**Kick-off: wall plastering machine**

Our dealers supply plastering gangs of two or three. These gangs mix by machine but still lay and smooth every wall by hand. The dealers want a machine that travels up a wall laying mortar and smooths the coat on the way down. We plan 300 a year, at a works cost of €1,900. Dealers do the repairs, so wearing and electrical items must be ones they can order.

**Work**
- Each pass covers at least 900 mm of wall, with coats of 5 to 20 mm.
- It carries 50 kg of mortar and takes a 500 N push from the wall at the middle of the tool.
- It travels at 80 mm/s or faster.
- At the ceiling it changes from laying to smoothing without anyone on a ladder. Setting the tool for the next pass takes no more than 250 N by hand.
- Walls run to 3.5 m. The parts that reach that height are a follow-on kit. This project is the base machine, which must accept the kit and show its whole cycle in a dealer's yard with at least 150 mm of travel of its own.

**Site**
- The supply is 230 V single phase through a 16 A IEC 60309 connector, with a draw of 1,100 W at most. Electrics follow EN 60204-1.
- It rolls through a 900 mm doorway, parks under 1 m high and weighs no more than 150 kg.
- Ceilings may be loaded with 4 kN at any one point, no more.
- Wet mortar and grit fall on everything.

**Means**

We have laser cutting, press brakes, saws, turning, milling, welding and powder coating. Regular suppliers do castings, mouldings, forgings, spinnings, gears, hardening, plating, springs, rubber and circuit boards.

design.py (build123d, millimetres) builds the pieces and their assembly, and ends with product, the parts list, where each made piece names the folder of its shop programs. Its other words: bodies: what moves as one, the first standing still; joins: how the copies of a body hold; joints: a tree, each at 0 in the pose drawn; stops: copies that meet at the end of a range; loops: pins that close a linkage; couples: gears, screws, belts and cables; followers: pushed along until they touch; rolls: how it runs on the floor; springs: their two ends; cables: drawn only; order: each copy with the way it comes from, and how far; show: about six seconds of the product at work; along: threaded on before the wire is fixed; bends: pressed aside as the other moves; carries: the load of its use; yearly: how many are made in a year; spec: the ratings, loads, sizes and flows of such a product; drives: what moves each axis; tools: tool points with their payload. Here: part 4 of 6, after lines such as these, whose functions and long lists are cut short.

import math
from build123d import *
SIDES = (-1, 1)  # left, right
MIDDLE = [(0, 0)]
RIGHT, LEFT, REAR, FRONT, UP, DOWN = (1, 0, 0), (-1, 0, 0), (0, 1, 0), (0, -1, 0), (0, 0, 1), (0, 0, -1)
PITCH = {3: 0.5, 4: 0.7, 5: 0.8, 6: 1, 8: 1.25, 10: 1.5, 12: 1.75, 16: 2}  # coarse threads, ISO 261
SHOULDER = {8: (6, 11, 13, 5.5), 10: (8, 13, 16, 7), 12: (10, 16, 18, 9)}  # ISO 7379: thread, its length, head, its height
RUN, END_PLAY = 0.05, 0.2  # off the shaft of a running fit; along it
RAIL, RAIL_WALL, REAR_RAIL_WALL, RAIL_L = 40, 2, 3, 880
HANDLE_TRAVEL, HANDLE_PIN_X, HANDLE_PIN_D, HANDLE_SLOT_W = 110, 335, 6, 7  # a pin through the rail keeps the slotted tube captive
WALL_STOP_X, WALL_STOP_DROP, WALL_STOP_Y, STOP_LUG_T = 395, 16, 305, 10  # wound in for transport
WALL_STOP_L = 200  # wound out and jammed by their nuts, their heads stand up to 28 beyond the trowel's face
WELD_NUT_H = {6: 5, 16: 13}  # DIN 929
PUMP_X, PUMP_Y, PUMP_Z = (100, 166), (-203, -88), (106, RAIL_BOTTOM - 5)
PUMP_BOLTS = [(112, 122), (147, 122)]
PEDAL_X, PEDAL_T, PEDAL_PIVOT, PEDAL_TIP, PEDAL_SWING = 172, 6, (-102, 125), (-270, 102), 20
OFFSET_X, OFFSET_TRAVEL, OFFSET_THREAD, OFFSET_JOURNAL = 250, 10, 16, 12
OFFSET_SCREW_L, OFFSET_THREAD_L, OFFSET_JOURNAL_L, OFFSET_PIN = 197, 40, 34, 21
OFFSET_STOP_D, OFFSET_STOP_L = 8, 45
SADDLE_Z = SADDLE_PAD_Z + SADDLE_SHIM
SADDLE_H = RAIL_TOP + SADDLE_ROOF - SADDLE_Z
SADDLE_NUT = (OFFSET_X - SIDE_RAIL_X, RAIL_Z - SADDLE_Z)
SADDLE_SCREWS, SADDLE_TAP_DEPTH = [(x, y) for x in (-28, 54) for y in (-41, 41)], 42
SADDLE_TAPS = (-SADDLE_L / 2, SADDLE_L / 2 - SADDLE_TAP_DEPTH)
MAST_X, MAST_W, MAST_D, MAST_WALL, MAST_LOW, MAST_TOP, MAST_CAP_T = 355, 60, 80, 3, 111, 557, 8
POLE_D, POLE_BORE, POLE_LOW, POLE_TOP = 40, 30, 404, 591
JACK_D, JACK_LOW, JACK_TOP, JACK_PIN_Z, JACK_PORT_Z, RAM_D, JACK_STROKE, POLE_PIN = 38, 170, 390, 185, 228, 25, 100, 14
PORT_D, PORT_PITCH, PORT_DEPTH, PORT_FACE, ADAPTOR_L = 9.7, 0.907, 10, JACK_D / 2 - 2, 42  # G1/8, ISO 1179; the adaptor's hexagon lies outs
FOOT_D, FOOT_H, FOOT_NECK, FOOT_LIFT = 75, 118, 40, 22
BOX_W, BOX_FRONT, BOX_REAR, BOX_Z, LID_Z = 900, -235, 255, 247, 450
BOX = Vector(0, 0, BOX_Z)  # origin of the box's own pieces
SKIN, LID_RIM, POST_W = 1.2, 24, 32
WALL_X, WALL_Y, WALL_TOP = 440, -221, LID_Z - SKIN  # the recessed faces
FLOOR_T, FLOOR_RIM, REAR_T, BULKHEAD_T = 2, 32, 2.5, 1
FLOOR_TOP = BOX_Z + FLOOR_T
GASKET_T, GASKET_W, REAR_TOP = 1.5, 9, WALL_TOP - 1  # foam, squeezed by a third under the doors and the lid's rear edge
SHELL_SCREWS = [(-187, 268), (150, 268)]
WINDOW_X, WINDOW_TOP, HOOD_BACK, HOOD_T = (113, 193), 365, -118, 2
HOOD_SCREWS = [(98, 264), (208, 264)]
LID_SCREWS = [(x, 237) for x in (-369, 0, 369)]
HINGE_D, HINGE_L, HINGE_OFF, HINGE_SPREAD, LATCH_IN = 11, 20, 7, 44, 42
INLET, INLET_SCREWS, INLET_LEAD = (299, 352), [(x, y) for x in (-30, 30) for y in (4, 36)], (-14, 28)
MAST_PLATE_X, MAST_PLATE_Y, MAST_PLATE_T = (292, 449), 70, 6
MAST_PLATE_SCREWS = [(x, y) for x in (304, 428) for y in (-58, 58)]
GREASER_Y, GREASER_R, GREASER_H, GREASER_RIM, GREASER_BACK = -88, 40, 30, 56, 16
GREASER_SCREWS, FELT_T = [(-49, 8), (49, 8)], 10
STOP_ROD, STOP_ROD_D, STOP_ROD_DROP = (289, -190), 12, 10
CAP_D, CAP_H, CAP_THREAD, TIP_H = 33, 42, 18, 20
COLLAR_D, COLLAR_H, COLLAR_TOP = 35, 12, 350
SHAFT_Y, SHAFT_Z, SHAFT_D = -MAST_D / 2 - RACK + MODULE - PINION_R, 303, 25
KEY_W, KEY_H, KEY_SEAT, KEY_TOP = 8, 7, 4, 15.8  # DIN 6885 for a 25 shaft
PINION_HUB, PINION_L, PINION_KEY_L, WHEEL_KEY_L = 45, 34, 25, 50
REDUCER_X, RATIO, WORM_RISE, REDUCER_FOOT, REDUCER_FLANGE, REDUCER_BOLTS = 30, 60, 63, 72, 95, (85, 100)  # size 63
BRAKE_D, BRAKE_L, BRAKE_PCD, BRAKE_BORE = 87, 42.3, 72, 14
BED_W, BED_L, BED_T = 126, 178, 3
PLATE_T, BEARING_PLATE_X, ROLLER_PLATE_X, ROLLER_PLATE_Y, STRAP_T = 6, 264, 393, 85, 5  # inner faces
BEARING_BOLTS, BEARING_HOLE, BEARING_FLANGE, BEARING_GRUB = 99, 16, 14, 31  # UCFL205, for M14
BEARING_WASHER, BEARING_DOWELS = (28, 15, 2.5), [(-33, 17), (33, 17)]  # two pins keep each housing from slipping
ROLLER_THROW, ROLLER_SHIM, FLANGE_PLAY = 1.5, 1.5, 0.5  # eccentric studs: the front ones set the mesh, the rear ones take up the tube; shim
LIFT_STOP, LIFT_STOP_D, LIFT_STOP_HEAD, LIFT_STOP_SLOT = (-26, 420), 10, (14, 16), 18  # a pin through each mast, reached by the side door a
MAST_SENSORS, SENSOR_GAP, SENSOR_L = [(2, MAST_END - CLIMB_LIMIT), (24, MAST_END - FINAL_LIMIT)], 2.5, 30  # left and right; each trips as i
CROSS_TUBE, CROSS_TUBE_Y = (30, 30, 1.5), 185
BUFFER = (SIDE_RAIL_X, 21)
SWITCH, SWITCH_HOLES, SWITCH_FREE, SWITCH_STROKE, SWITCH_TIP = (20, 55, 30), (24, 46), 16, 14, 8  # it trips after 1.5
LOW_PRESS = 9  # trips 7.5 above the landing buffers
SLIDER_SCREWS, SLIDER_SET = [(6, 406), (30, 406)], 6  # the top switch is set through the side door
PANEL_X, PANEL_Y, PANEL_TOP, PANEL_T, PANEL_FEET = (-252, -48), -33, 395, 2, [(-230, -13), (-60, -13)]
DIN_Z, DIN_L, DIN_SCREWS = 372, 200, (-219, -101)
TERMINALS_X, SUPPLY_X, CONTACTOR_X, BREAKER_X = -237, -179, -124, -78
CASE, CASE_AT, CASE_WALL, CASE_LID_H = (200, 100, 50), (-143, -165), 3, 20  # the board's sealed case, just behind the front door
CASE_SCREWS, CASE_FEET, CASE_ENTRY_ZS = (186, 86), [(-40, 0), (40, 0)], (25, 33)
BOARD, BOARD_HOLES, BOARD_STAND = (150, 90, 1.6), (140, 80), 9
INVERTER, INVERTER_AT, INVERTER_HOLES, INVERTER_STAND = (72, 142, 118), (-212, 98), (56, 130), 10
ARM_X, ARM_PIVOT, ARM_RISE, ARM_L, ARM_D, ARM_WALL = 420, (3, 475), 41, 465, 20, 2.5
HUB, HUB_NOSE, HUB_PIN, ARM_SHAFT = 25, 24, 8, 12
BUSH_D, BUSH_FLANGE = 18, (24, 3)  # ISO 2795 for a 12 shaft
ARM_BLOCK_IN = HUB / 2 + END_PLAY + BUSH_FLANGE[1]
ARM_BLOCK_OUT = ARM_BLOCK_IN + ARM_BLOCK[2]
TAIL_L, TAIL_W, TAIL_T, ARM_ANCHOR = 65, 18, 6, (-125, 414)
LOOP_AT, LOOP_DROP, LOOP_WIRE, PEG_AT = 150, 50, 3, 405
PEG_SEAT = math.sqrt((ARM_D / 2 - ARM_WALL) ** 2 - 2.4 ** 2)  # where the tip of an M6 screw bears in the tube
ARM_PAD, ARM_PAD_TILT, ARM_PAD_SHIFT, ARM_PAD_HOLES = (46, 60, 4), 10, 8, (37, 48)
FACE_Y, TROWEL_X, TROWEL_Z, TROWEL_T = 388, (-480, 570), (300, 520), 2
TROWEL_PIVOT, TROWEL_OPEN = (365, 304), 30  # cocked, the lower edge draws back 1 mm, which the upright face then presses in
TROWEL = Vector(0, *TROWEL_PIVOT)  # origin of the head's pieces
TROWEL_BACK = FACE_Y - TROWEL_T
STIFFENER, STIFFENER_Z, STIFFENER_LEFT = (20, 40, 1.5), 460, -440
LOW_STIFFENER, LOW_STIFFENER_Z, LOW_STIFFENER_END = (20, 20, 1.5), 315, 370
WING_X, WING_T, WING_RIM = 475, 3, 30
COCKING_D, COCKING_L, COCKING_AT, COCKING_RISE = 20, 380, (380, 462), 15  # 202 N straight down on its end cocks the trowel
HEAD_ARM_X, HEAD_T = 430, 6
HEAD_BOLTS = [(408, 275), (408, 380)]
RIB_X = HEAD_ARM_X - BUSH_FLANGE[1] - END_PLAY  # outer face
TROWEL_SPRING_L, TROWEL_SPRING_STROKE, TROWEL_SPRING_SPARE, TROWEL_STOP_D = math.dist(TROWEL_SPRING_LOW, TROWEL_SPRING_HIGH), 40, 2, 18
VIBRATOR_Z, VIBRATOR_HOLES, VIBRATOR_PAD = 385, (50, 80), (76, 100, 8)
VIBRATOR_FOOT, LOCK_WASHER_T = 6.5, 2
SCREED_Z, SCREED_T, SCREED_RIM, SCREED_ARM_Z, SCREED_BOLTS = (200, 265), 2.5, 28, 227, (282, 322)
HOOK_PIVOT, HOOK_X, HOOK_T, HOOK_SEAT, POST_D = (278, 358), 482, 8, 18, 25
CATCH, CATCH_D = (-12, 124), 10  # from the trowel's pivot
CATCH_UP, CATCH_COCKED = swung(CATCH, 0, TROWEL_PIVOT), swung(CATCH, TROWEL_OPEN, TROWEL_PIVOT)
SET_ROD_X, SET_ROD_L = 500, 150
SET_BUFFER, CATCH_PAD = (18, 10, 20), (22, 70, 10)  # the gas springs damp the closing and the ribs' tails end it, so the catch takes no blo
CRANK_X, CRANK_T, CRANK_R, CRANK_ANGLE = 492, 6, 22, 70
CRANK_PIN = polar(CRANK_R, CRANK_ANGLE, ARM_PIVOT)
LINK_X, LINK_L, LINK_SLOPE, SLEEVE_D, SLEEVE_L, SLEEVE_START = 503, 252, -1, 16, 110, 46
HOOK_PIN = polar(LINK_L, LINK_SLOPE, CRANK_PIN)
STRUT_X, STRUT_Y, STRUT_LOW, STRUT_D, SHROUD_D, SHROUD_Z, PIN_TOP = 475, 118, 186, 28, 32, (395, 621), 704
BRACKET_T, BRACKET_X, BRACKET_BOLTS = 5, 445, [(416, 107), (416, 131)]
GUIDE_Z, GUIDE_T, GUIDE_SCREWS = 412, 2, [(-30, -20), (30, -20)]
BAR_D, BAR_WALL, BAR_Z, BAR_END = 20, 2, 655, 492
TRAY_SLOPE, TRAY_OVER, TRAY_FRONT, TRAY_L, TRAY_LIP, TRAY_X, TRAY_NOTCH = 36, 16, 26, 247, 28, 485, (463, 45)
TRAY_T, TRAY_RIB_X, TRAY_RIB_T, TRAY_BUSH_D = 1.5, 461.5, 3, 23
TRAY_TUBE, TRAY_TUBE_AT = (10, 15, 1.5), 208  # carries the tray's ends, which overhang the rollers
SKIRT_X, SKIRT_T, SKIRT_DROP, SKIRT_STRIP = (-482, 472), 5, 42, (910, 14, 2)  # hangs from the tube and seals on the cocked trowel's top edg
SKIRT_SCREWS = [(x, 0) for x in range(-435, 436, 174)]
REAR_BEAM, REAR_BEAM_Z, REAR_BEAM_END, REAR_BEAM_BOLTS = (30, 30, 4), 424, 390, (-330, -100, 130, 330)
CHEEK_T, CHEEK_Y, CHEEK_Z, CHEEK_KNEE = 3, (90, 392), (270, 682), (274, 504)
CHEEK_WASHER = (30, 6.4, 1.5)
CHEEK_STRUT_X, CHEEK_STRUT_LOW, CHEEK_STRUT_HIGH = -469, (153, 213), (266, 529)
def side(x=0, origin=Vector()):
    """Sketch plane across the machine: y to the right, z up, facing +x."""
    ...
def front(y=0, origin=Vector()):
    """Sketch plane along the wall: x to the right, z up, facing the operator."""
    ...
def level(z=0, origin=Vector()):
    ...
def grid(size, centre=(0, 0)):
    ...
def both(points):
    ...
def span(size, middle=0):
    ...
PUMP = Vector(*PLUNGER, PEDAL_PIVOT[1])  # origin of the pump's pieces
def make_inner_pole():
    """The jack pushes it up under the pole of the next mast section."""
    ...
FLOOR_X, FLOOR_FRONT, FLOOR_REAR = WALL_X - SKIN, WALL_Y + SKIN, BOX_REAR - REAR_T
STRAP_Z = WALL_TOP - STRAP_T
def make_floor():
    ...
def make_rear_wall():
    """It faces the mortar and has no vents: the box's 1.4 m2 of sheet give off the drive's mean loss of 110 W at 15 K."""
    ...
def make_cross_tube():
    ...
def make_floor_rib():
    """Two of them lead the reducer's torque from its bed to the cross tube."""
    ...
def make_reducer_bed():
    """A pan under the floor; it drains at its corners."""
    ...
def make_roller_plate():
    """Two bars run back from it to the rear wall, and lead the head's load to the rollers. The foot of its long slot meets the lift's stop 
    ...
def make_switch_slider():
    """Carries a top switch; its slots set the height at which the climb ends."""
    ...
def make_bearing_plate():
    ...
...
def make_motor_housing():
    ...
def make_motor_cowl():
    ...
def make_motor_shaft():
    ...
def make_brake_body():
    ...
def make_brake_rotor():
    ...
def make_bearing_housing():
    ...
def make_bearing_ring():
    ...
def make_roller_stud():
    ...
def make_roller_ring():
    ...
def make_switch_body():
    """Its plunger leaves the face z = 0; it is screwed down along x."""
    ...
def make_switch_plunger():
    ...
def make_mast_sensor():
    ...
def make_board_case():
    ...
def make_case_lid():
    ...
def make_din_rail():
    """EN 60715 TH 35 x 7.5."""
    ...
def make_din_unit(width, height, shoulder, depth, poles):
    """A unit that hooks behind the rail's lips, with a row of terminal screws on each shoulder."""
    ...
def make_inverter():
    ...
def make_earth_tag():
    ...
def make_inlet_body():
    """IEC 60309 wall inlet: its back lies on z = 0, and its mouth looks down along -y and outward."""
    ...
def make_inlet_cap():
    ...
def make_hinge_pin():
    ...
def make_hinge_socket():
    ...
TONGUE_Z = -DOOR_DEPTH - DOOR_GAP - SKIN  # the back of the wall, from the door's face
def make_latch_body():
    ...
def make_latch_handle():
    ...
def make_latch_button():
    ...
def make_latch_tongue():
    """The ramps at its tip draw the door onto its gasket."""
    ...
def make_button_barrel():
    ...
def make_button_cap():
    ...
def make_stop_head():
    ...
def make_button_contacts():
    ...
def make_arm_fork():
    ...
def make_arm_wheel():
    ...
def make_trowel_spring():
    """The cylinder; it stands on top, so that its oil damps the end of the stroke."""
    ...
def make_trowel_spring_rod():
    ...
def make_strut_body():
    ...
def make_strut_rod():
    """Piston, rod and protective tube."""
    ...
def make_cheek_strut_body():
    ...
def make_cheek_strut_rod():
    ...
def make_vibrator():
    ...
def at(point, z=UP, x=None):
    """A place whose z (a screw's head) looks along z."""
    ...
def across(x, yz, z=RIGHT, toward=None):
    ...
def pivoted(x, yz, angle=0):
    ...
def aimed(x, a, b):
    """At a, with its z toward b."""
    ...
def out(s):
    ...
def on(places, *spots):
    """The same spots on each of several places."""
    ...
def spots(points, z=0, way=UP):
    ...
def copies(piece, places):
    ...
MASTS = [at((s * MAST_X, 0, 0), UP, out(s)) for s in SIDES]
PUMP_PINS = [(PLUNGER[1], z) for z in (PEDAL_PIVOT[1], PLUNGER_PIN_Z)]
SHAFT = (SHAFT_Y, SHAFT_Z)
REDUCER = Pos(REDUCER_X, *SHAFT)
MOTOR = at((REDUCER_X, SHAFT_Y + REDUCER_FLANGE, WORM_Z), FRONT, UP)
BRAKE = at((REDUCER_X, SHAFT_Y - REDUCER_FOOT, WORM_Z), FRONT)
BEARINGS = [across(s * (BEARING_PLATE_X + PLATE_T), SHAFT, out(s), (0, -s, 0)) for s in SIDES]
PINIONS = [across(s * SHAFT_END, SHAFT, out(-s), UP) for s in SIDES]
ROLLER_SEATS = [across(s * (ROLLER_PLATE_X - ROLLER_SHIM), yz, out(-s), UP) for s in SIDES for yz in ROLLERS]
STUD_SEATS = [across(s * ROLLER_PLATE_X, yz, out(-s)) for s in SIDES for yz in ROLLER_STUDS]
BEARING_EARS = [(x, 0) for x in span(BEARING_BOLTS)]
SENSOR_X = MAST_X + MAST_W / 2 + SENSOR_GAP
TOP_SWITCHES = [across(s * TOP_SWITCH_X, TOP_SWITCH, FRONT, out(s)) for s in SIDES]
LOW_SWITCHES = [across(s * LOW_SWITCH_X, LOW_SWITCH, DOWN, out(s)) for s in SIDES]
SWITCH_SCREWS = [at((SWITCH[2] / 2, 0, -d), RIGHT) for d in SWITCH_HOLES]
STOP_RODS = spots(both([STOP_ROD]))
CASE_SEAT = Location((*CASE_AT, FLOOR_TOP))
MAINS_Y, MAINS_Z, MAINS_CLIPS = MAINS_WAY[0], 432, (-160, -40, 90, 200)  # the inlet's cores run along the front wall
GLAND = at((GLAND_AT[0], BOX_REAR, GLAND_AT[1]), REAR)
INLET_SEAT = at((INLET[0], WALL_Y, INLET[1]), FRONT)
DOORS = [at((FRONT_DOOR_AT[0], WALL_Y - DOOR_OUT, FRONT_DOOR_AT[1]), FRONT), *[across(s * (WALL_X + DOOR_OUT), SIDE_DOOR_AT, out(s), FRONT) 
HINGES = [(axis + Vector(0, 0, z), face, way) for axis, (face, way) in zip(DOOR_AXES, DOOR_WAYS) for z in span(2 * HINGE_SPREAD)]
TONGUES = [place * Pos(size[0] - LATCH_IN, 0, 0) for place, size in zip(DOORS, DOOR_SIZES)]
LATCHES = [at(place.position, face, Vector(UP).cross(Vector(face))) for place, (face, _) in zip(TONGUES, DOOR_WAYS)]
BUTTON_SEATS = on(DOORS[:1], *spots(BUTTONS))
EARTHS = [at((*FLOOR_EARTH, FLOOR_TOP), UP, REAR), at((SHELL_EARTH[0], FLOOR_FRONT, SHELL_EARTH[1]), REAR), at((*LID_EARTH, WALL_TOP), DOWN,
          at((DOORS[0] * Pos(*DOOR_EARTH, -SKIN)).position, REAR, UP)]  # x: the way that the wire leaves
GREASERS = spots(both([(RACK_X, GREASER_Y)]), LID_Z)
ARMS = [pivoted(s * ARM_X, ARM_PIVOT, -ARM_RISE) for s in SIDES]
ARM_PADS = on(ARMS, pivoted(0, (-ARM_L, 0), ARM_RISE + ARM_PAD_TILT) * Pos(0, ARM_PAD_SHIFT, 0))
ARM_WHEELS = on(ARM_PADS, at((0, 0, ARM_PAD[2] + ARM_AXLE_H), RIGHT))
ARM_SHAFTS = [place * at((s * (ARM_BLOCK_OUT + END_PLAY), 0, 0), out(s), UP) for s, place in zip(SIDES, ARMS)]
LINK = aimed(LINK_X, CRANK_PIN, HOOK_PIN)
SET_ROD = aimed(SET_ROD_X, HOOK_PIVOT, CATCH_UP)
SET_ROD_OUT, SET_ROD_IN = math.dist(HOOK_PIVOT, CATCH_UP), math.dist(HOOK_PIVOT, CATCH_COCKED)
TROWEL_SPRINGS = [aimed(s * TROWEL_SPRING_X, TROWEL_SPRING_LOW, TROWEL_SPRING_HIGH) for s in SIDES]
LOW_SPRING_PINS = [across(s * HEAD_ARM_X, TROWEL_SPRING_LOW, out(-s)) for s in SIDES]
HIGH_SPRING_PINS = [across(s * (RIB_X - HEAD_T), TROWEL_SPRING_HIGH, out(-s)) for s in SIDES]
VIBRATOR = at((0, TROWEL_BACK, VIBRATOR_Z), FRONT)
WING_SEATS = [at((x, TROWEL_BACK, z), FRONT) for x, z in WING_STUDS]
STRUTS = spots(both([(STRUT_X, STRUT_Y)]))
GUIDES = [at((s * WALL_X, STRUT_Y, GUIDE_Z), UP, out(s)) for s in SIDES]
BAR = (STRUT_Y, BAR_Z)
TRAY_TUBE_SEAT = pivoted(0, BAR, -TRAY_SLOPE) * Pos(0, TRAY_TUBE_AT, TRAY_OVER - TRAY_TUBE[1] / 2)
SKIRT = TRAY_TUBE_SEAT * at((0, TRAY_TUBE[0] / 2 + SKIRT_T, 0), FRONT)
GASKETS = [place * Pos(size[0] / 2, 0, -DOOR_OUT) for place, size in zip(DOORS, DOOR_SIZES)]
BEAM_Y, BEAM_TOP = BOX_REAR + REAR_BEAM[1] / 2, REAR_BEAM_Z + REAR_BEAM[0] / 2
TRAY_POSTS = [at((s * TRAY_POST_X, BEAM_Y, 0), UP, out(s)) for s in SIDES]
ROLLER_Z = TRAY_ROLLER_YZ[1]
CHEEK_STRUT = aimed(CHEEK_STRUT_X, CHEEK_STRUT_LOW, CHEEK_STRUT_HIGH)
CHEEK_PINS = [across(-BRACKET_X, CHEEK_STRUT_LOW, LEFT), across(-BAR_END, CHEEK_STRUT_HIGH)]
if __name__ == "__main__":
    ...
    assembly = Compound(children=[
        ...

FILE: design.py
        *copies(make_jack_barrel(), on(MASTS, Pos(0, 0, JACK_LOW))),  # Jack barrel
        *copies(make_jack_ram(), on(MASTS, Pos(0, 0, POLE_LOW))),  # Jack ram
        *copies(make_spring_pin(12, MAST_D), on(MASTS, at((0, 0, JACK_PIN_Z), REAR))),  # Jack pin
        *copies(make_jack_adaptor(), on(MASTS, at((-PORT_FACE, 0, JACK_PORT_Z), LEFT))),  # Jack adaptor
        *copies(make_lock_pin(), [across(s * (MAST_X + MAST_W / 2), LIFT_STOP, out(s)) for s in SIDES]),  # Lift stop pin
        *copies(make_inner_pole(), on(MASTS, Pos(0, 0, POLE_LOW))),  # Inner pole
        *copies(make_spring_pin(6, 36), on(MASTS, at((0, 0, POLE_LOW + POLE_PIN), RIGHT))),  # Pole pin

        Location(BOX) * make_floor(),  # Floor-1
        Location(BOX) * make_rear_wall(),  # Rear wall-1
        Location((0, CROSS_TUBE_Y, FLOOR_TOP + CROSS_TUBE[1] / 2)) * make_cross_tube(),  # Cross tube-1
        REDUCER * Pos(0, 0, -REDUCER_FOOT) * make_reducer_bed(),  # Reducer bed-1
        *copies(make_floor_rib(), [Pos(x, 0, FLOOR_TOP) for x in span(BED_W, REDUCER_X)]),  # Floor rib
        *copies(make_roller_plate(), [Pos(s * (ROLLER_PLATE_X + PLATE_T / 2), 0, BOX_Z) for s in SIDES]),  # Roller plate
        *copies(make_bearing_plate(), [Pos(s * (BEARING_PLATE_X + PLATE_T / 2), 0, BOX_Z) for s in SIDES]),  # Bearing plate
        *copies(make_bulkhead(), [Pos(s * (BEARING_PLATE_X - BULKHEAD_T / 2), 0, BOX_Z) for s in SIDES]),  # Bulkhead
        *copies(make_grommet(4, 8, BULKHEAD_T), [across(s * BEARING_PLATE_X, yz, out(s)) for s in SIDES for yz in LEAD_WAYS]),  # Lead grommet
        *copies(make_grommet(12, 16, BULKHEAD_T), [across(s * BEARING_PLATE_X, MAINS_WAY, out(s)) for s in SIDES]),  # Mains grommet
        *copies(make_top_strap(), [at((s * MAST_X, 0, STRAP_Z + STRAP_T / 2), (0, 0, s), out(s)) for s in SIDES]),  # Top strap
        *copies(make_clinch_nut(6), [across(s * (FLOOR_X - FLOOR_T), yz, out(-s)) for s in SIDES for yz in SHELL_SCREWS]),  # Shell clinch nut
        *copies(make_clinch_nut(6), spots(LID_SCREWS, REAR_TOP - REAR_T, DOWN)),  # Lid clinch nut
        *copies(make_clinch_nut(6), spots(both([BUFFER]), FLOOR_TOP)),  # Buffer clinch nut
        *copies(make_clinch_nut(5), spots(PANEL_FEET, BOX_Z, DOWN)),  # Panel clinch nut
        *copies(make_clinch_nut(4), spots(grid(INVERTER_HOLES, INVERTER_AT), BOX_Z, DOWN)),  # Inverter clinch nut
        Location(HOOD) * make_hood_back(),  # Hood back-1
        Location(HOOD) * make_hood_roof(),  # Hood roof-1
        *copies(make_clinch_nut(5), [at((x, FLOOR_FRONT + HOOD_T, z), REAR) for x, z in HOOD_SCREWS]),  # Hood clinch nut
        REDUCER * make_reducer_case(),  # Reducer case-1
        REDUCER * make_reducer_wheel(),  # Reducer wheel-1
        MOTOR * make_reducer_worm(),  # Reducer worm-1
        *copies(make_cap_screw(8, 16), on([REDUCER], *spots(grid(REDUCER_BOLTS), -REDUCER_FOOT - BED_T, DOWN))),  # Reducer screw
        MOTOR * make_motor_housing(),  # Motor housing-1
        MOTOR * make_motor_cowl(),  # Motor cowl-1
        MOTOR * make_motor_shaft(),  # Motor shaft-1
        *copies(make_bolt(6, 20), on([MOTOR], *spots(MOTOR_BOLTS, 10))),  # Motor bolt
        BRAKE * make_brake_body(),  # Brake body-1
        BRAKE * make_brake_rotor(),  # Brake rotor-1
        *copies(make_cap_screw(4, 50), on([BRAKE], *spots(BRAKE_SCREWS, BRAKE_L))),  # Brake screw
        across(0, SHAFT, RIGHT, UP) * make_cross_shaft(),  # Cross shaft-1
        Location((REDUCER_X, SHAFT_Y, SHAFT_Z + SHAFT_D / 2 - KEY_SEAT)) * make_key(WHEEL_KEY_L),  # Wheel key-1
        *copies(make_key(PINION_KEY_L), [Pos(x, SHAFT_Y, SHAFT_Z + SHAFT_D / 2 - KEY_SEAT) for x, _ in SHAFT_KEYS[::2]]),  # Pinion key
        *copies(make_pinion(), PINIONS),  # Pinion
        *copies(make_set_screw(6, 8), on(PINIONS, at((SHAFT_D / 2 - KEY_SEAT + KEY_H + 8, 0, PINION_GRUB), RIGHT))),  # Pinion set screw
        *copies(make_bearing_housing(), BEARINGS),  # Bearing housing
        *copies(make_bearing_ring(), BEARINGS),  # Bearing inner ring
        *copies(make_set_screw(6, 6), on(BEARINGS, at((0, -SHAFT_D / 2 - 6, BEARING_GRUB), FRONT))),  # Bearing set screw
        *copies(make_sleeve(*BEARING_WASHER), on(BEARINGS, *spots(BEARING_EARS, BEARING_FLANGE))),  # Bearing washer
        *copies(make_bolt(14, 40), on(BEARINGS, *spots(BEARING_EARS, BEARING_FLANGE + BEARING_WASHER[2]))),  # Bearing bolt
        *copies(make_lock_nut(14), on(BEARINGS, *spots(BEARING_EARS, -PLATE_T, DOWN))),  # Bearing nut
        *copies(make_spring_pin(5, BEARING_FLANGE + PLATE_T), on(BEARINGS, *spots(BEARING_DOWELS, (BEARING_FLANGE - PLATE_T) / 2))),  # Housing dowel
        *copies(make_roller_stud(), ROLLER_SEATS),  # Roller stud
        *copies(make_roller_ring(), ROLLER_SEATS),  # Track roller
        *copies(make_sleeve(24, 12.2, ROLLER_SHIM), STUD_SEATS),  # Roller shim
        *copies(make_lock_nut(12), on(STUD_SEATS, at((0, 0, -PLATE_T), DOWN))),  # Roller nut
        *copies(make_buffer(30, BOX_Z - SADDLE_Z - SADDLE_H), spots(both([BUFFER]), BOX_Z)),  # Landing buffer
        *copies(make_mast_sensor(), [across(s * SENSOR_X, yz, out(s)) for s, yz in zip(SIDES, MAST_SENSORS)]),  # Mast sensor
        *copies(make_nut(12, 4, 17), [across(s * (ROLLER_PLATE_X + PLATE_T * (k > 0)), yz, out(s * k)) for s, yz in zip(SIDES, MAST_SENSORS) for k in SIDES]),  # Sensor nut
        *copies(make_switch_slider(), [pivoted(s * (ROLLER_PLATE_X + 1.5 * PLATE_T), SLIDER_SCREWS[0]) for s in SIDES]),  # Switch slider
        *copies(make_button_screw(5, 12), [across(s * (ROLLER_PLATE_X + 2 * PLATE_T), yz, out(s)) for s in SIDES for yz in SLIDER_SCREWS]),  # Slider screw
        *copies(make_switch_body(), TOP_SWITCHES),  # Top switch
        *copies(make_switch_plunger(), TOP_SWITCHES),  # Top switch plunger
        *copies(make_button_screw(4, 35), on(TOP_SWITCHES, *SWITCH_SCREWS)),  # Top switch screw
        *copies(make_switch_body(), LOW_SWITCHES),  # Bottom switch
        *copies(make_switch_plunger(), on(LOW_SWITCHES, Pos(0, 0, -LOW_PRESS))),  # Bottom switch plunger
        *copies(make_button_screw(4, 35), on(LOW_SWITCHES, *SWITCH_SCREWS)),  # Bottom switch screw
        *copies(make_stop_rod(), on(STOP_RODS, Pos(0, 0, STOP_ROD_LOW))),  # Stop rod
        *copies(make_buffer(25, TIP_H), on(STOP_RODS, Pos(0, 0, STOP_ROD_LOW))),  # Stop rod tip
        *copies(make_stop_collar(), on(STOP_RODS, at((0, 0, COLLAR_TOP - COLLAR_H), UP, FRONT))),  # Stop collar
        *copies(make_set_screw(6, 10), on(STOP_RODS, at((0, -STOP_ROD_D / 2 - 10, COLLAR_TOP - COLLAR_H / 2), FRONT))),  # Collar set screw
        *copies(make_blue_cap(), on(STOP_RODS, Pos(0, 0, STOP_ROD_LOW + STOP_ROD_L))),  # Blue cap

        Location(PANEL) * make_gear_panel(),  # Gear panel-1
        *copies(make_cap_screw(5, 8), spots(PANEL_FEET, FLOOR_TOP + PANEL_T)),  # Panel screw
        at((PANEL.X, PANEL_Y, DIN_Z), FRONT) * make_din_rail(),  # DIN rail-1
        *copies(make_clinch_nut(4), [at((x, PANEL_Y + PANEL_T, DIN_Z), REAR) for x in DIN_SCREWS]),  # Rail clinch nut
        *copies(make_button_screw(4, 6), [at((x, PANEL_Y - 1, DIN_Z), FRONT) for x in DIN_SCREWS]),  # DIN rail screw
        at((TERMINALS_X, PANEL_Y, DIN_Z), FRONT) * make_din_unit(26, 62, 36, 44, 4),  # Terminals-1
        at((SUPPLY_X, PANEL_Y, DIN_Z), FRONT) * make_din_unit(70, 90, 42, 58, 6),  # Power supply-1
        at((CONTACTOR_X, PANEL_Y, DIN_Z), FRONT) * make_din_unit(36, 84, 48, 68, 4),  # Contactor-1
        at((BREAKER_X, PANEL_Y, DIN_Z), FRONT) * make_din_unit(36, 84, 48, 74, 2),  # Breaker-1
        CASE_SEAT * make_board_case(),  # Board case-1
        *copies(make_cap_screw(4, 8), on([CASE_SEAT], *spots(CASE_FEET, -FLOOR_T, DOWN))),  # Case screw
        CASE_SEAT * Pos(0, 0, BOARD_STAND) * make_control_board(),  # Control board-1
        *copies(make_cap_screw(3, 6), on([CASE_SEAT], *spots(grid(BOARD_HOLES), BOARD_STAND + BOARD[2]))),  # Board screw
        CASE_SEAT * at((0, 0, CASE[2] + CASE_LID_H), DOWN) * make_case_lid(),  # Case lid-1
        *copies(make_button_screw(4, 25), on([CASE_SEAT], *spots(grid(CASE_SCREWS), CASE[2] + CASE_LID_H))),  # Case lid screw
        *copies(make_sleeve(8, 4.3, INVERTER_STAND), spots(grid(INVERTER_HOLES, INVERTER_AT), FLOOR_TOP)),  # Inverter spacer
        Location((*INVERTER_AT, FLOOR_TOP + INVERTER_STAND)) * make_inverter(),  # Inverter-1

        *copies(make_cap_screw(4, 20), spots(grid(INVERTER_HOLES, INVERTER_AT), FLOOR_TOP + INVERTER_STAND + 4)),  # Inverter screw
        *copies(make_earth_stud(), EARTHS),  # Earth stud
        *copies(make_earth_tag(), on(EARTHS, Pos(0, 0, EARTH_COLLAR))),  # Earth tag
        *copies(make_lock_nut(5), on(EARTHS, Pos(0, 0, EARTH_COLLAR + 1))),  # Earth nut
        INLET_SEAT * Pos(*INLET_LEAD) * make_grommet(12, 16, SKIN),  # Inlet grommet-1
        *copies(make_cable_clip(), [at((x, FLOOR_FRONT, MAINS_Z), REAR) for x in MAINS_CLIPS]),  # Cable clip
        GLAND * make_gland(),  # Gland-1
        GLAND * at((0, 0, -REAR_T), DOWN) * make_nut(16, 4, 22),  # Gland nut-1

        Location(BOX) * make_shell(),  # Shell-1
        Location((-BOX_W / 2, BOX_FRONT, BOX_Z)) * make_left_corner_post(),  # Left corner post-1
        Location((BOX_W / 2, BOX_FRONT, BOX_Z)) * make_right_corner_post(),  # Right corner post-1
        *copies(make_button_screw(6, 10), [across(s * WALL_X, yz, out(s)) for s in SIDES for yz in SHELL_SCREWS]),  # Shell screw
        *copies(make_button_screw(5, 8), [at((x, WALL_Y, z), FRONT) for x, z in HOOD_SCREWS]),  # Hood screw
        Location((0, LID_SCREWS[0][1], REAR_TOP)) * make_lid_gasket(),  # Lid gasket-1
        Location((0, 0, LID_Z)) * make_lid(),  # Lid-1
        *copies(make_button_screw(6, 10), spots(LID_SCREWS, LID_Z)),  # Lid screw
        DOORS[0] * make_front_door(),  # Front door-1
        *copies(make_side_door(), DOORS[1:]),  # Side door
        GASKETS[0] * make_front_gasket(),  # Front gasket-1
        *copies(make_side_gasket(), GASKETS[1:]),  # Side gasket
        *copies(make_hinge_pin(), [at(point - Vector(0, 0, HINGE_L), UP, -Vector(face)) for point, face, _ in HINGES]),  # Hinge pin
        *copies(make_hinge_socket(), [at(point, UP, way) for point, _, way in HINGES]),  # Hinge socket
        *copies(make_latch_body(), LATCHES),  # Latch body
        *copies(make_latch_handle(), LATCHES),  # Latch handle
        *copies(make_latch_button(), LATCHES),  # Latch button
        *copies(make_nut(16, 4, 22), on(LATCHES, at((0, 0, -SKIN), DOWN))),  # Latch nut
        *copies(make_latch_tongue(), TONGUES),  # Latch tongue
        *copies(make_button_screw(4, 8), on(LATCHES, at((0, 0, TONGUE_Z - 2), DOWN))),  # Tongue screw
        BUTTON_SEATS[0] * make_button_barrel(),  # Emergency stop barrel-1
        BUTTON_SEATS[0] * make_stop_head(),  # Emergency stop head-1
        *copies(make_button_barrel(), BUTTON_SEATS[1:]),  # Button barrel
        *copies(make_button_cap(), BUTTON_SEATS[1:4]),  # Green button
        BUTTON_SEATS[4] * make_button_cap(),  # Red button-1
        *copies(make_sleeve(28, 22, 5), on(BUTTON_SEATS, at((0, 0, -SKIN), DOWN))),  # Button nut
        *copies(make_button_contacts(), BUTTON_SEATS),  # Contact block
        INLET_SEAT * make_inlet_body(),  # Inlet-1
        INLET_SEAT * make_inlet_cap(),  # Inlet cap-1
        *copies(make_button_screw(4, 12), on([INLET_SEAT], *spots(INLET_SCREWS, 8))),  # Inlet screw
        *copies(make_clinch_nut(4), on([INLET_SEAT], *spots(INLET_SCREWS, -SKIN, DOWN))),  # Inlet clinch nut
        Location((-MAST_X, 0, LID_Z)) * make_left_mast_plate(),  # Left mast plate-1
        Location((MAST_X, 0, LID_Z)) * make_right_mast_plate(),  # Right mast plate-1
        *copies(make_button_screw(5, 16), spots(both(MAST_PLATE_SCREWS), LID_Z + MAST_PLATE_T)),  # Mast plate screw
        *copies(make_greaser_flange(), GREASERS),  # Greaser flange
        *copies(make_greaser_wall(), GREASERS),  # Greaser wall
        *copies(make_greaser_top(), on(GREASERS, Pos(0, 0, GREASER_H))),  # Greaser top
        *copies(make_greaser_felt(), on(GREASERS, *[Pos(0, 0, z) for z in range(0, GREASER_H, FELT_T)])),  # Greaser felt
        *copies(make_button_screw(5, 8), on(GREASERS, *spots(GREASER_SCREWS, SKIN))),  # Greaser screw

        *copies(make_arm_block(), [pivoted(s * ARM_X + x, ARM_PIVOT) for s in SIDES for x in span(ARM_BLOCK_IN + ARM_BLOCK_OUT)]),  # Arm block
        *copies(make_sunk_screw(5, 16), spots(both(ARM_BLOCK_SCREWS), LID_Z, DOWN)),  # Arm block screw
        *copies(make_bush(ARM_SHAFT, BUSH_D, 12, *BUSH_FLANGE), [across(s * ARM_X + k * ARM_BLOCK_IN, ARM_PIVOT, out(-k)) for s in SIDES for k in SIDES]),  # Arm bush
        *copies(make_arm_hub(), ARMS),  # Arm hub
        *copies(make_arm_tube(), ARMS),  # Arm tube
        *copies(make_arm_tail(), ARMS),  # Arm tail
        *copies(make_arm_loop(), on(ARMS, Pos(0, -LOOP_AT, 0))),  # Arm loop
        *copies(make_arm_pad(), ARM_PADS),  # Arm pad
        *copies(make_nut(6, WELD_NUT_H[6]), on(ARMS, *spots([(0, -LOOP_AT), (0, -PEG_AT)], ARM_D / 2))),  # Arm weld nut
        *copies(make_cap_screw(6, 65), on(ARMS, Pos(0, -LOOP_AT, 65 - PEG_SEAT))),  # Long peg screw
        *copies(make_cap_screw(6, 40), on(ARMS, Pos(0, -PEG_AT, 40 - PEG_SEAT))),  # Short peg screw
        *copies(make_arm_fork(), on(ARM_PADS, Pos(0, 0, ARM_PAD[2]))),  # Arm fork
        *copies(make_arm_wheel(), ARM_WHEELS),  # Arm wheel
        *copies(make_cap_screw(4, 6), on(ARM_PADS, *spots(grid(ARM_PAD_HOLES), ARM_PAD[2] + 2))),  # Arm fork screw
        ARM_SHAFTS[0] * make_arm_shaft(),  # Arm shaft-1
        ARM_SHAFTS[1] * make_crank_shaft(),  # Crank shaft-1
        *copies(make_spring_pin(4, 24), on(ARMS, Pos(HUB_PIN, 0, 0))),  # Arm pin
        pivoted(CRANK_X, ARM_PIVOT, CRANK_ANGLE) * make_crank(),  # Crank-1
        across(CRANK_X + CRANK_T, CRANK_PIN) * make_shoulder_screw(8, 10),  # Crank screw-1
        LINK * Rot(180, 0, 0) * make_eye_bolt(8, 60),  # Short link eye-1
        LINK * Pos(0, 0, SLEEVE_START) * make_link_sleeve(),  # Link sleeve-1
        LINK * Pos(0, 0, LINK_L) * make_eye_bolt(8, 110),  # Long link eye-1
        *copies(make_nut(8), on([LINK], at((0, 0, SLEEVE_START), DOWN), Pos(0, 0, SLEEVE_START + SLEEVE_L))),  # Link nut
        across(HOOK_X + HOOK_T, HOOK_PIN) * make_shoulder_screw(8, 20),  # Hook screw-1
        across(HOOK_X + HOOK_T, HOOK_PIN) * make_sleeve(14, 8.2, 8),  # Hook spacer-1

        *copies(make_head_arm(), [pivoted(s * (HEAD_ARM_X + HEAD_T / 2), TROWEL_PIVOT) for s in SIDES]),  # Head arm
        *copies(make_head_foot(), [at((s * HEAD_BOLTS[0][0], BOX_REAR, (HEAD_BOLTS[0][1] + HEAD_BOLTS[1][1]) / 2), (0, 0, s), out(s)) for s in SIDES]),  # Head foot
        *copies(make_cap_screw(8, 20), [at((x, BOX_REAR + HEAD_T, z), REAR) for x, z in both(HEAD_BOLTS)]),  # Head screw
        *copies(make_lock_nut(8), [at((x, FLOOR_REAR, z), FRONT) for x, z in both(HEAD_BOLTS)]),  # Head nut
        *copies(make_bush(ARM_SHAFT, BUSH_D, 8, *BUSH_FLANGE), [across(s * HEAD_ARM_X, TROWEL_PIVOT, out(-s)) for s in SIDES]),  # Trowel bush
        across(HEAD_ARM_X + HEAD_T, HOOK_PIVOT) * make_hook_post(),  # Hook post-1
        pivoted(HOOK_X, HOOK_PIVOT) * make_hook(),  # Hook-1
        SET_ROD * at((SWIVEL_X - SET_ROD_X, 0, 0), RIGHT, UP) * make_swivel(),  # Swivel-1
        across(SWIVEL_X - SWIVEL_GROOVE - 0.1, HOOK_PIVOT, LEFT, DOWN) * make_e_clip(),  # Swivel clip-1
        SET_ROD * Pos(0, 0, SET_ROD_OUT) * make_eye_bolt(10, SET_ROD_L),  # Setting rod-1
        *copies(make_lock_nut(10), on([SET_ROD], Pos(0, 0, SET_ROD_OUT - SET_ROD_IN + POST_D / 2), at((0, 0, -POST_D / 2 - SET_BUFFER[2]), DOWN))),  # Setting nut
        SET_ROD * at((0, 0, -POST_D / 2), DOWN) * make_sleeve(*SET_BUFFER),  # Setting buffer-1
        across(WING_X + WING_T, CATCH_UP) * make_shoulder_screw(CATCH_D, 30),  # Catch screw-1
        across(WING_X, CATCH_UP, LEFT) * make_catch_pad(),  # Catch pad-1
        Location(TROWEL) * make_trowel_plate(),  # Trowel plate-1
        Location((0, TROWEL_BACK - STIFFENER[0] / 2, STIFFENER_Z)) * make_upper_stiffener(),  # Upper stiffener-1
        Location((0, TROWEL_BACK - LOW_STIFFENER[0] / 2, LOW_STIFFENER_Z)) * make_lower_stiffener(),  # Lower stiffener-1
        *copies(make_trowel_rib(), [pivoted(s * (RIB_X - HEAD_T / 2), TROWEL_PIVOT) for s in SIDES]),  # Trowel rib
        *copies(make_shoulder_screw(12, 10), [across(s * RIB_X, TROWEL_PIVOT, out(s)) for s in SIDES]),  # Trowel pivot screw
        *copies(make_nut(10), [across(s * (RIB_X - HEAD_T), TROWEL_PIVOT, out(-s)) for s in SIDES]),  # Trowel pivot nut
        *copies(make_shoulder_screw(12, 25), LOW_SPRING_PINS),  # Lower spring screw
        *copies(make_sleeve(TROWEL_STOP_D, 12.2, 14), LOW_SPRING_PINS),  # Lower spring spacer
        *copies(make_nut(10), on(LOW_SPRING_PINS, at((0, 0, -HEAD_T), DOWN))),  # Lower spring nut
        *copies(make_shoulder_screw(12, 16), HIGH_SPRING_PINS),  # Upper spring screw
        *copies(make_sleeve(18, 12.2, 5), HIGH_SPRING_PINS),  # Upper spring spacer
        *copies(make_nut(10), on(HIGH_SPRING_PINS, at((0, 0, -HEAD_T), DOWN))),  # Upper spring nut
        *copies(make_trowel_spring(), TROWEL_SPRINGS),  # Trowel spring
        *copies(make_trowel_spring_rod(), TROWEL_SPRINGS),  # Trowel spring rod
        *copies(make_spring_post(), [across(s * ARM_X, ARM_ANCHOR, out(s)) for s in SIDES]),  # Spring post
        *copies(make_nut(6), [across(s * (ROLLER_PLATE_X + PLATE_T), ARM_ANCHOR, out(s)) for s in SIDES]),  # Spring post nut
        *copies(make_arm_spring(), [aimed(s * ARM_X, *ARM_SPRING_ENDS) for s in SIDES]),  # Arm spring
        VIBRATOR * make_vibrator_pad(),  # Vibrator pad-1
        VIBRATOR * Pos(0, 0, VIBRATOR_PAD[2]) * make_vibrator(),  # Vibrator-1
        *copies(make_sleeve(10.8, 6.5, LOCK_WASHER_T), on([VIBRATOR], *spots(grid(VIBRATOR_HOLES), VIBRATOR_PAD[2] + VIBRATOR_FOOT))),  # Vibrator lock washer
        *copies(make_cap_screw(6, 16), on([VIBRATOR], *spots(grid(VIBRATOR_HOLES), VIBRATOR_PAD[2] + VIBRATOR_FOOT + LOCK_WASHER_T))),  # Vibrator screw
        Location(TROWEL) * make_trowel_wing(),  # Trowel wing-1
        pivoted(TROWEL_X[1] + COCKING_D / 2, COCKING_AT, 90 - COCKING_RISE) * make_cocking_rod(),  # Cocking rod-1
        *copies(make_weld_stud(), WING_SEATS),  # Wing stud
        *copies(make_lock_nut(6), on(WING_SEATS, Pos(0, 0, WING_T))),  # Wing lock nut
        Location(TROWEL) * make_screed_bar(),  # Screed bar-1
        *copies(make_screed_arm(), [pivoted(s * (HEAD_ARM_X + 1.5 * HEAD_T), TROWEL_PIVOT) for s in SIDES]),  # Screed arm
        *copies(make_bolt(8, 25), [across(s * (HEAD_ARM_X + 2 * HEAD_T), (y, SCREED_ARM_Z), out(s)) for s in SIDES for y in SCREED_BOLTS]),  # Screed bolt
        *copies(make_lock_nut(8), [across(s * HEAD_ARM_X, (y, SCREED_ARM_Z), out(-s)) for s in SIDES for y in SCREED_BOLTS]),  # Screed nut

        pivoted(0, (BOX_REAR, BEAM_TOP), -90) * make_rear_beam(),  # Rear beam-1
        *copies(make_cap_screw(8, 20), [at((x, BOX_REAR + REAR_BEAM[2], REAR_BEAM_Z), REAR) for x in REAR_BEAM_BOLTS]),  # Beam bolt
        *copies(make_lock_nut(8), [at((x, FLOOR_REAR, REAR_BEAM_Z), FRONT) for x in REAR_BEAM_BOLTS]),  # Beam nut
        *copies(make_eye_bolt(10, 150), on(TRAY_POSTS, Pos(0, 0, ROLLER_Z))),  # Tray post
        *copies(make_nut(10), on(TRAY_POSTS, Pos(0, 0, BEAM_TOP))),  # Upper post nut
        *copies(make_nut(10), on(TRAY_POSTS, at((0, 0, BEAM_TOP - REAR_BEAM[2]), DOWN))),  # Lower post nut
        *copies(make_shoulder_screw(10, 30), on(TRAY_POSTS, at((-6, 0, ROLLER_Z), RIGHT))),  # Tray roller screw
        *copies(make_lock_nut(8), on(TRAY_POSTS, at((-6, 0, ROLLER_Z), LEFT))),  # Tray roller nut
        *copies(make_tray_roller(), on(TRAY_POSTS, at((6 + END_PLAY, 0, ROLLER_Z), RIGHT))),  # Tray roller
        STRUTS[0] * Pos(0, 0, STRUT_LOW) * make_left_strut_bracket(),  # Left strut bracket-1
        STRUTS[1] * Pos(0, 0, STRUT_LOW) * make_right_strut_bracket(),  # Right strut bracket-1
        *copies(make_cap_screw(8, 20), spots(both(BRACKET_BOLTS), BOX_Z - BRACKET_T, DOWN)),  # Bracket screw
        *copies(make_lock_nut(8), spots(both(BRACKET_BOLTS), FLOOR_TOP)),  # Bracket nut
        *copies(make_strut_body(), on(STRUTS, Pos(0, 0, STRUT_LOW))),  # Strut body
        *copies(make_strut_rod(), on(STRUTS, Pos(0, 0, STRUT_LOW))),  # Strut rod
        *copies(make_lock_nut(10), on(STRUTS, at((0, 0, STRUT_LOW - BRACKET_T), DOWN))),  # Strut nut
        *copies(make_strut_pin(), on(STRUTS, Pos(0, 0, SHROUD_Z[1]))),  # Strut pin
        *copies(make_strut_guide(), GUIDES),  # Strut guide
        *copies(make_button_screw(5, 8), on(GUIDES, *[across(GUIDE_T, yz) for yz in GUIDE_SCREWS])),  # Guide screw
        *copies(make_clinch_nut(5), on(GUIDES, *[across(-SKIN, yz, LEFT) for yz in GUIDE_SCREWS])),  # Guide clinch nut
        pivoted(0, BAR) * make_tray_bar(),  # Tray bar-1
        across(BAR_END, BAR) * make_tube_plug(),  # Bar plug-1
        *copies(make_lock_nut(12), on(STRUTS, at((0, 0, BAR_Z + BAR_D / 2), UP, REAR))),  # Bar nut
        pivoted(-BAR_END, BAR) * make_cheek(),  # Cheek-1
        across(-BAR_END, BAR) * make_nut(6, WELD_NUT_H[6]),  # Cheek weld nut-1
        across(-BAR_END - CHEEK_T, BAR, LEFT) * make_sleeve(*CHEEK_WASHER),  # Cheek washer-1
        across(-BAR_END - CHEEK_T - CHEEK_WASHER[2], BAR, LEFT) * make_button_screw(6, 10),  # Cheek screw-1
        pivoted(0, BAR, -TRAY_SLOPE) * make_tray(),  # Tray-1
        TRAY_TUBE_SEAT * make_tray_tube(),  # Tray tube-1
        SKIRT * make_tray_skirt(),  # Tray skirt-1
        SKIRT * Pos(0, 0, -SKIRT_STRIP[2]) * make_skirt_strip(),  # Skirt strip-1
        *copies(make_button_screw(4, 25), on([SKIRT], *spots(SKIRT_SCREWS, -SKIRT_STRIP[2], DOWN))),  # Skirt screw
        *copies(make_lock_nut(4), on([SKIRT], *spots(SKIRT_SCREWS, SKIRT_T + TRAY_TUBE[0]))),  # Skirt nut
        *copies(make_tray_rib(), [pivoted(s * TRAY_RIB_X, BAR, -TRAY_SLOPE) for s in SIDES]),  # Tray rib
        *copies(make_bush(BAR_D + 0.1, TRAY_BUSH_D, 11.5, 30, 1.5), [across(s * (TRAY_RIB_X + TRAY_RIB_T / 2), BAR, out(s)) for s in SIDES]),  # Tray bush
        CHEEK_STRUT * make_cheek_strut_body(),  # Cheek strut body-1
        CHEEK_STRUT * make_cheek_strut_rod(),  # Cheek strut rod-1
        *copies(make_shoulder_screw(8, 30), CHEEK_PINS),  # Cheek strut screw
        *copies(make_sleeve(14, 8.2, 18), CHEEK_PINS),  # Cheek strut spacer
        across(-BAR_END - CHEEK_T, CHEEK_STRUT_HIGH, LEFT) * make_lock_nut(6),  # Cheek nut-1
    ])


# ======== Parts list: name, count, the body that carries it ("* arm": left and right), and what it is

def made(material, finish, *threads):
    return {"material": material, "finish": finish, **({"threads": list(threads)} if threads else {})}


def standard(name, finish="zinc steel"):
    return {"bought": name, "finish": finish}


def bought(name, material, finish, grams, *threads):
    return {"bought": name, "material": material, "finish": finish, "grams": grams, "threads": list(threads)}


def thread(male, d, start, way, length, pitch=None):
    return {"male": male, "d": d, "pitch": pitch or PITCH[d], "from": list(Vector(start)), "to": list(Vector(start) + Vector(way) * length)}


def stud(d, length, z=0, pitch=None):
    return thread(True, d, (0, 0, z), DOWN, length, pitch)


def tapped(plane, centres, d, depth, pitch=None):
    return [thread(False, d, plane.from_local_coords(centre), -plane.z_dir, depth, pitch) for centre in centres]


def shoulder_screw(d, length):
    size, reach, *_ = SHOULDER[d]
    return bought(f"shoulder screw ISO 7379 {d} x {length}, M{size}", "alloy steel 42CrMo4", ZINC, round(d * d * (length + 20) / 160), stud(size, reach))


def eye_bolt(d, length):
    return bought(f"eye bolt DIN 444 LB M{d} x {length}, A2-70", SS, STAINLESS, round(d * d * (length + 25) / 175), stud(d, length - 2 * d, -2 * d))


def spring_pin(d, length):
    return bought(f"spring pin ISO 8752 {d} x {length}", "spring steel", "blackened steel", round(d * d * length / 250))


def weld_nut(d, material):
    return bought(f"weld nut DIN 929 M{d}", material, STAINLESS if material == SS else "steel", round(d ** 3 / 140), *tapped(level(WELD_NUT_H[d]), MIDDLE, d, WELD_NUT_H[d]))


def panel_nut(d, height, pitch=1.5):
    return bought(f"panel nut M{d} x {pitch}", "brass C360", "nickel", 5, *tapped(level(height), MIDDLE, d, height, pitch))


S235, S355, DC01, SS, C45, FREE = "mild steel S235", "structural steel S355", "steel DC01", "stainless steel 304", "steel C45", "free-cutting steel 11SMnPb30"
BLACK, YELLOW, GREY, ZINC, STAINLESS = "#1e1e20 paint", "#f0a02c paint", "#98989c paint", "zinc steel", "stainless steel"
CASTOR = "swivel castor, top plate 100 x 84, 125 x 32 polyurethane, 150 kg, the rear pair with total-lock brake"
CLAMP = "push-pull toggle clamp, stroke 8, locks past dead centre, with adjustable spindle and swivel shoe, 900 N"
FOOT_PUMP = "hydraulic plunger pump, 16 mm, 100 bar, with tank, return spring, release valve and relief valve set to 50 bar"
JACK = "hydraulic cylinder 28 x 100, single-acting, spring return, 100 bar"
WORM_REDUCER = "worm reducer size 63, 60:1, hollow shaft 25, IEC 80 B14 input, double-ended worm, 130 N m"
LIFT_MOTOR = "three-phase cage motor, frame 80, face flange 120, 0.75 kW, 1400 rpm, 230 V 3.4 A"
LIFT_BRAKE = "spring-applied brake 4 N m, 24 V 20 W, bore 14, 87 x 42.3, flange"
FLANGE_UNIT = "oval flanged bearing unit UCFL205, shaft 25, M14 bolts 99 apart, drilled for two dowels"
TRACK_ROLLER = "flanged stud track roller 40 x 20, M12 stud 1.5 eccentric with a hexagon socket at both ends, sealed needle bearing"
TOP_LIMIT, LOW_LIMIT = (f"plunger limit switch, stroke {SWITCH_STROKE}, 1 {contact}, 24 V 3 A, IP67" for contact in ("NC", "NC + 1 NO"))
HINGE, LATCH = "weld-on lift-off hinge 11 x 40, stainless", "flush cabinet latch 24 x 82 with push release and key lock"
ESTOP, BUTTON = "emergency stop button 22 mm, 40 mm head, twist release", "industrial push button 22 mm, momentary, flush"
CEE = "wall inlet IEC 60309, 2P+E, 230 V 16 A, IP44, with cap"
ARM_CASTOR = "fixed castor, nylon wheel 52 x 22, plate 60 x 46, 30 kg"
STRUT, CHEEK_SPRING = "guided gas spring 14/28 for side loads, with long rod bearing and protective tube, stroke 105, M10 studs, 250 N", "gas spring with eyes 10/22 and protective tube, stroke 100, 50 N"
TROWEL_SPRING = "gas spring with eyes 8/19 and rod wiper, stainless, stroke 40, 500 N, oil-damped extension"
PIVOT_BUSH = "sintered bronze flanged bush 12 x 18 x {}"
SIDE_NAMES, DOOR_NAMES = ["left", "right"], ["front door", "left door", "right door"]
CORNERS = [f"{name} {end}" for name in SIDE_NAMES for end in ("front", "rear")]
ROLLER_NAMES = [f"track roller {k + 1}" for k in range(len(ROLLER_SEATS))]
LEG_CARRIERS = [f"{name} outrigger{end}" for name in SIDE_NAMES for end in (" lock", "")]
EARTHED = ["carriage"] * 3 + DOOR_NAMES[:1]  # floor, shell, lid and front door
LATCH_NAMES = [f"{name} latch" for name in DOOR_NAMES]

PARTS = [
    ("Front rail", 1, "base", made(S235, BLACK)),
    ("Rear rail", 1, "base", made(S235, BLACK)),
    ("Side rail", 2, "base", made(S235, BLACK)),
    ("Rail cap", 2, "base", made(S235, BLACK)),
    ("Castor pad", 4, "base", made(S235, BLACK)),
    ("Stop lug", 2, "base", made(S235, BLACK, *tapped(front(-STOP_LUG_T / 2), [(0, -WALL_STOP_DROP)], 10, STOP_LUG_T))),
    ("Screw boss", 2, "base", made(S235, BLACK)),
    ("Leg lug", 4, "base", made(S235, BLACK)),
    ("Clamp pad", 2, "base", made(S235, BLACK)),
    ("Pump bracket", 1, "base", made(S235, BLACK)),
    ("Castor plate", 4, "base", bought(CASTOR, S235, ZINC, 300)),
    ("Castor fork", 4, [f"{corner} castor" for corner in CORNERS], bought(CASTOR, S235, ZINC, 400)),
    ("Castor wheel", 4, [f"{corner} wheel" for corner in CORNERS], bought(CASTOR, "PA6", "#7d818c plastic", 190)),
    ("Castor tyre", 4, [f"{corner} wheel" for corner in CORNERS], bought(CASTOR, "TPU", "#5c2c34 plastic", 150)),
    ("Castor brake", 2, "* castor brake", bought(CASTOR, S235, "blackened steel", 130)),
    ("Castor screw", 16, "base", standard("ISO4762 M8x10")),
    ("Wall stop bolt", 2, "* wall stop", bought(f"hexagon bolt M10 x {WALL_STOP_L}, threaded to the head, 8.8", "bolt steel 23MnB4", ZINC, 112, stud(10, WALL_STOP_L))),
    ("Wall stop nut", 2, "base", standard("ISO4032 M10")),
    ("Leg", 2, "* outrigger", made(S235, ZINC)),
    ("Leg grip", 2, "* outrigger", made(S235, ZINC)),
    ("Leg weld nut", 2, "* outrigger", weld_nut(16, S235)),
    ("Leg screw", 2, "* outrigger screw", made(FREE, "blackened steel")),
    ("Leg tip", 2, "* outrigger screw", made(FREE, ZINC)),
    ("Leg spacer", 4, "* outrigger", bought("spacer sleeve 8.2 x 14 x 21", S235, ZINC, 17)),
    ("Leg bolt", 4, LEG_CARRIERS, standard("ISO4762 M8x45")),
    ("Leg nut", 4, LEG_CARRIERS, standard("ISO7040 M8")),
    ("Gauge block", 2, "base", made(S235, ZINC)),
    ("Gauge screw", 4, "base", standard("ISO7380 M6x20")),
    ("Gauge stop pin", 2, "base", spring_pin(4, 20)),
    ("Gauge knuckle", 2, "* gauge", made(S235, ZINC)),
    ("Gauge finger", 2, "* gauge", made(S355, ZINC)),
    ("Gauge wave washer", 2, "base", standard("DIN137 M8")),
    ("Gauge pivot screw", 2, "base", shoulder_screw(8, 25)),
    ("Handle tube", 2, "* handle", made(S235, ZINC)),
    ("Handle disc", 2, "* handle", made(S235, ZINC)),
    ("Ring pull", 2, "* handle", bought("ring pull 45 mm on an M6 stud", SS, STAINLESS, 20, stud(6, 8))),
    ("Handle pin", 2, "base", spring_pin(HANDLE_PIN_D, RAIL)),
    ("Clamp body", 2, "base", bought(CLAMP, S235, ZINC, 90)),
    ("Clamp lever", 2, "* clamp lever", bought(CLAMP, S235, ZINC, 16)),
    ("Clamp grip", 2, "* clamp lever", bought(CLAMP, "PVC", "#d22c3c plastic", 5)),
    ("Clamp plunger", 2, "* clamp plunger", bought(CLAMP, S235, ZINC, 28)),
    ("Clamp screw", 8, "base", standard("ISO4762 M4x8")),
    ("Pump body", 1, "base", bought(FOOT_PUMP, "cast iron", BLACK, 1900, *tapped(front(PUMP_Y[0], PUMP), PUMP_BOLTS, 8, 15), *tapped(side(PEDAL_X - 1, PUMP), [PEDAL_PIVOT], 8, 17))),
    ("Pump plunger", 1, "pump plunger", bought(FOOT_PUMP, C45, "blackened steel", 300, *tapped(side(PEDAL_X + PEDAL_T, PUMP), PUMP_PINS[1:], 6, 14))),
    ("Pump spring", 1, "base", bought(FOOT_PUMP, "spring steel", ZINC, 90)),
    ("Pump release", 1, "release valve", bought(FOOT_PUMP, "brass C360", "brass", 100)),
    ("Pump bolt", 2, "base", standard("ISO4017 M8x16")),
    ("Pedal lever", 1, "pedal", made(S355, BLACK)),
    ("Pedal pad", 1, "pedal", made(S235, BLACK)),
    ("Pedal pivot screw", 1, "base", shoulder_screw(10, 8)),
    ("Pump link", 1, "pump link", made(S235, ZINC)),
    ("Pump link screw", 2, ["pedal", "pump plunger"], shoulder_screw(8, 6)),
    ("Offset screw", 2, "* handwheel", made(FREE, ZINC, stud(OFFSET_THREAD, OFFSET_THREAD_L, OFFSET_THREAD_L - OFFSET_SCREW_L))),
    ("Offset bush", 2, "base", bought("plastic flanged bush 12 x 14 x 9", "PA6", "dark grey plastic", 1)),
    ("Thrust disc", 2, "* handwheel", made(SS, STAINLESS)),
    ("Handwheel", 2, "* handwheel", bought("two-spoke handwheel 82 mm with folding handle, bore 12, cross-drilled", "PA6-GF30", "black plastic", 70)),
    ("Handwheel pin", 2, "* handwheel", spring_pin(4, 24)),
    ("Offset stop pin", 4, "base", spring_pin(OFFSET_STOP_D, OFFSET_STOP_L)),

    ("Mast beam", 1, "masts", made(S235, ZINC)),
    ("Left mast", 1, "masts", made(S235, ZINC)),
    ("Right mast", 1, "masts", made(S235, ZINC)),
    ("Mast cap", 2, "masts", made(S235, ZINC)),
    ("Mast sole", 2, "masts", made(S235, ZINC)),
    ("Foot weld nut", 2, "masts", weld_nut(16, S235)),
    ("Foot", 2, "* foot", bought("levelling foot M16 x 78, steel base 75", S235, ZINC, 380, stud(16, FOOT_H - FOOT_NECK, FOOT_H))),
    ("Saddle pad", 2, "masts", made(S235, ZINC)),
    ("Saddle shim", 8, "masts", bought("shim washers DIN 988 6 x 12, a pack of 1.3 mm", "spring steel", "steel", 1)),
    ("Saddle", 2, "masts", made("aluminium 6061-T6", "aluminium", *[tapped(front(y), [SADDLE_NUT], OFFSET_THREAD, SADDLE_TAP_DEPTH)[0] for y in SADDLE_TAPS])),
    ("Saddle screw", 8, "masts", standard("ISO4762 M6x60")),
    ("Rack", 2, "masts", made(C45, ZINC)),
    ("Rack screw", 6, "masts", standard("ISO4762 M6x12")),
    ("Jack barrel", 2, "masts", bought(JACK, S355, BLACK, 900, *tapped(side(PORT_DEPTH - PORT_FACE), JACK_PORT, PORT_D, PORT_DEPTH, PORT_PITCH))),
    ("Jack ram", 2, "* pole", bought(JACK, C45, "chrome", 450)),
    ("Jack pin", 2, "masts", spring_pin(12, MAST_D)),
    ("Jack adaptor", 2, "masts", bought("long male stud coupling G1/8 with captive seal, 24 degree cone 8L, 315 bar", S235, ZINC, 52, stud(PORT_D, PORT_DEPTH - 2, 0, PORT_PITCH))),
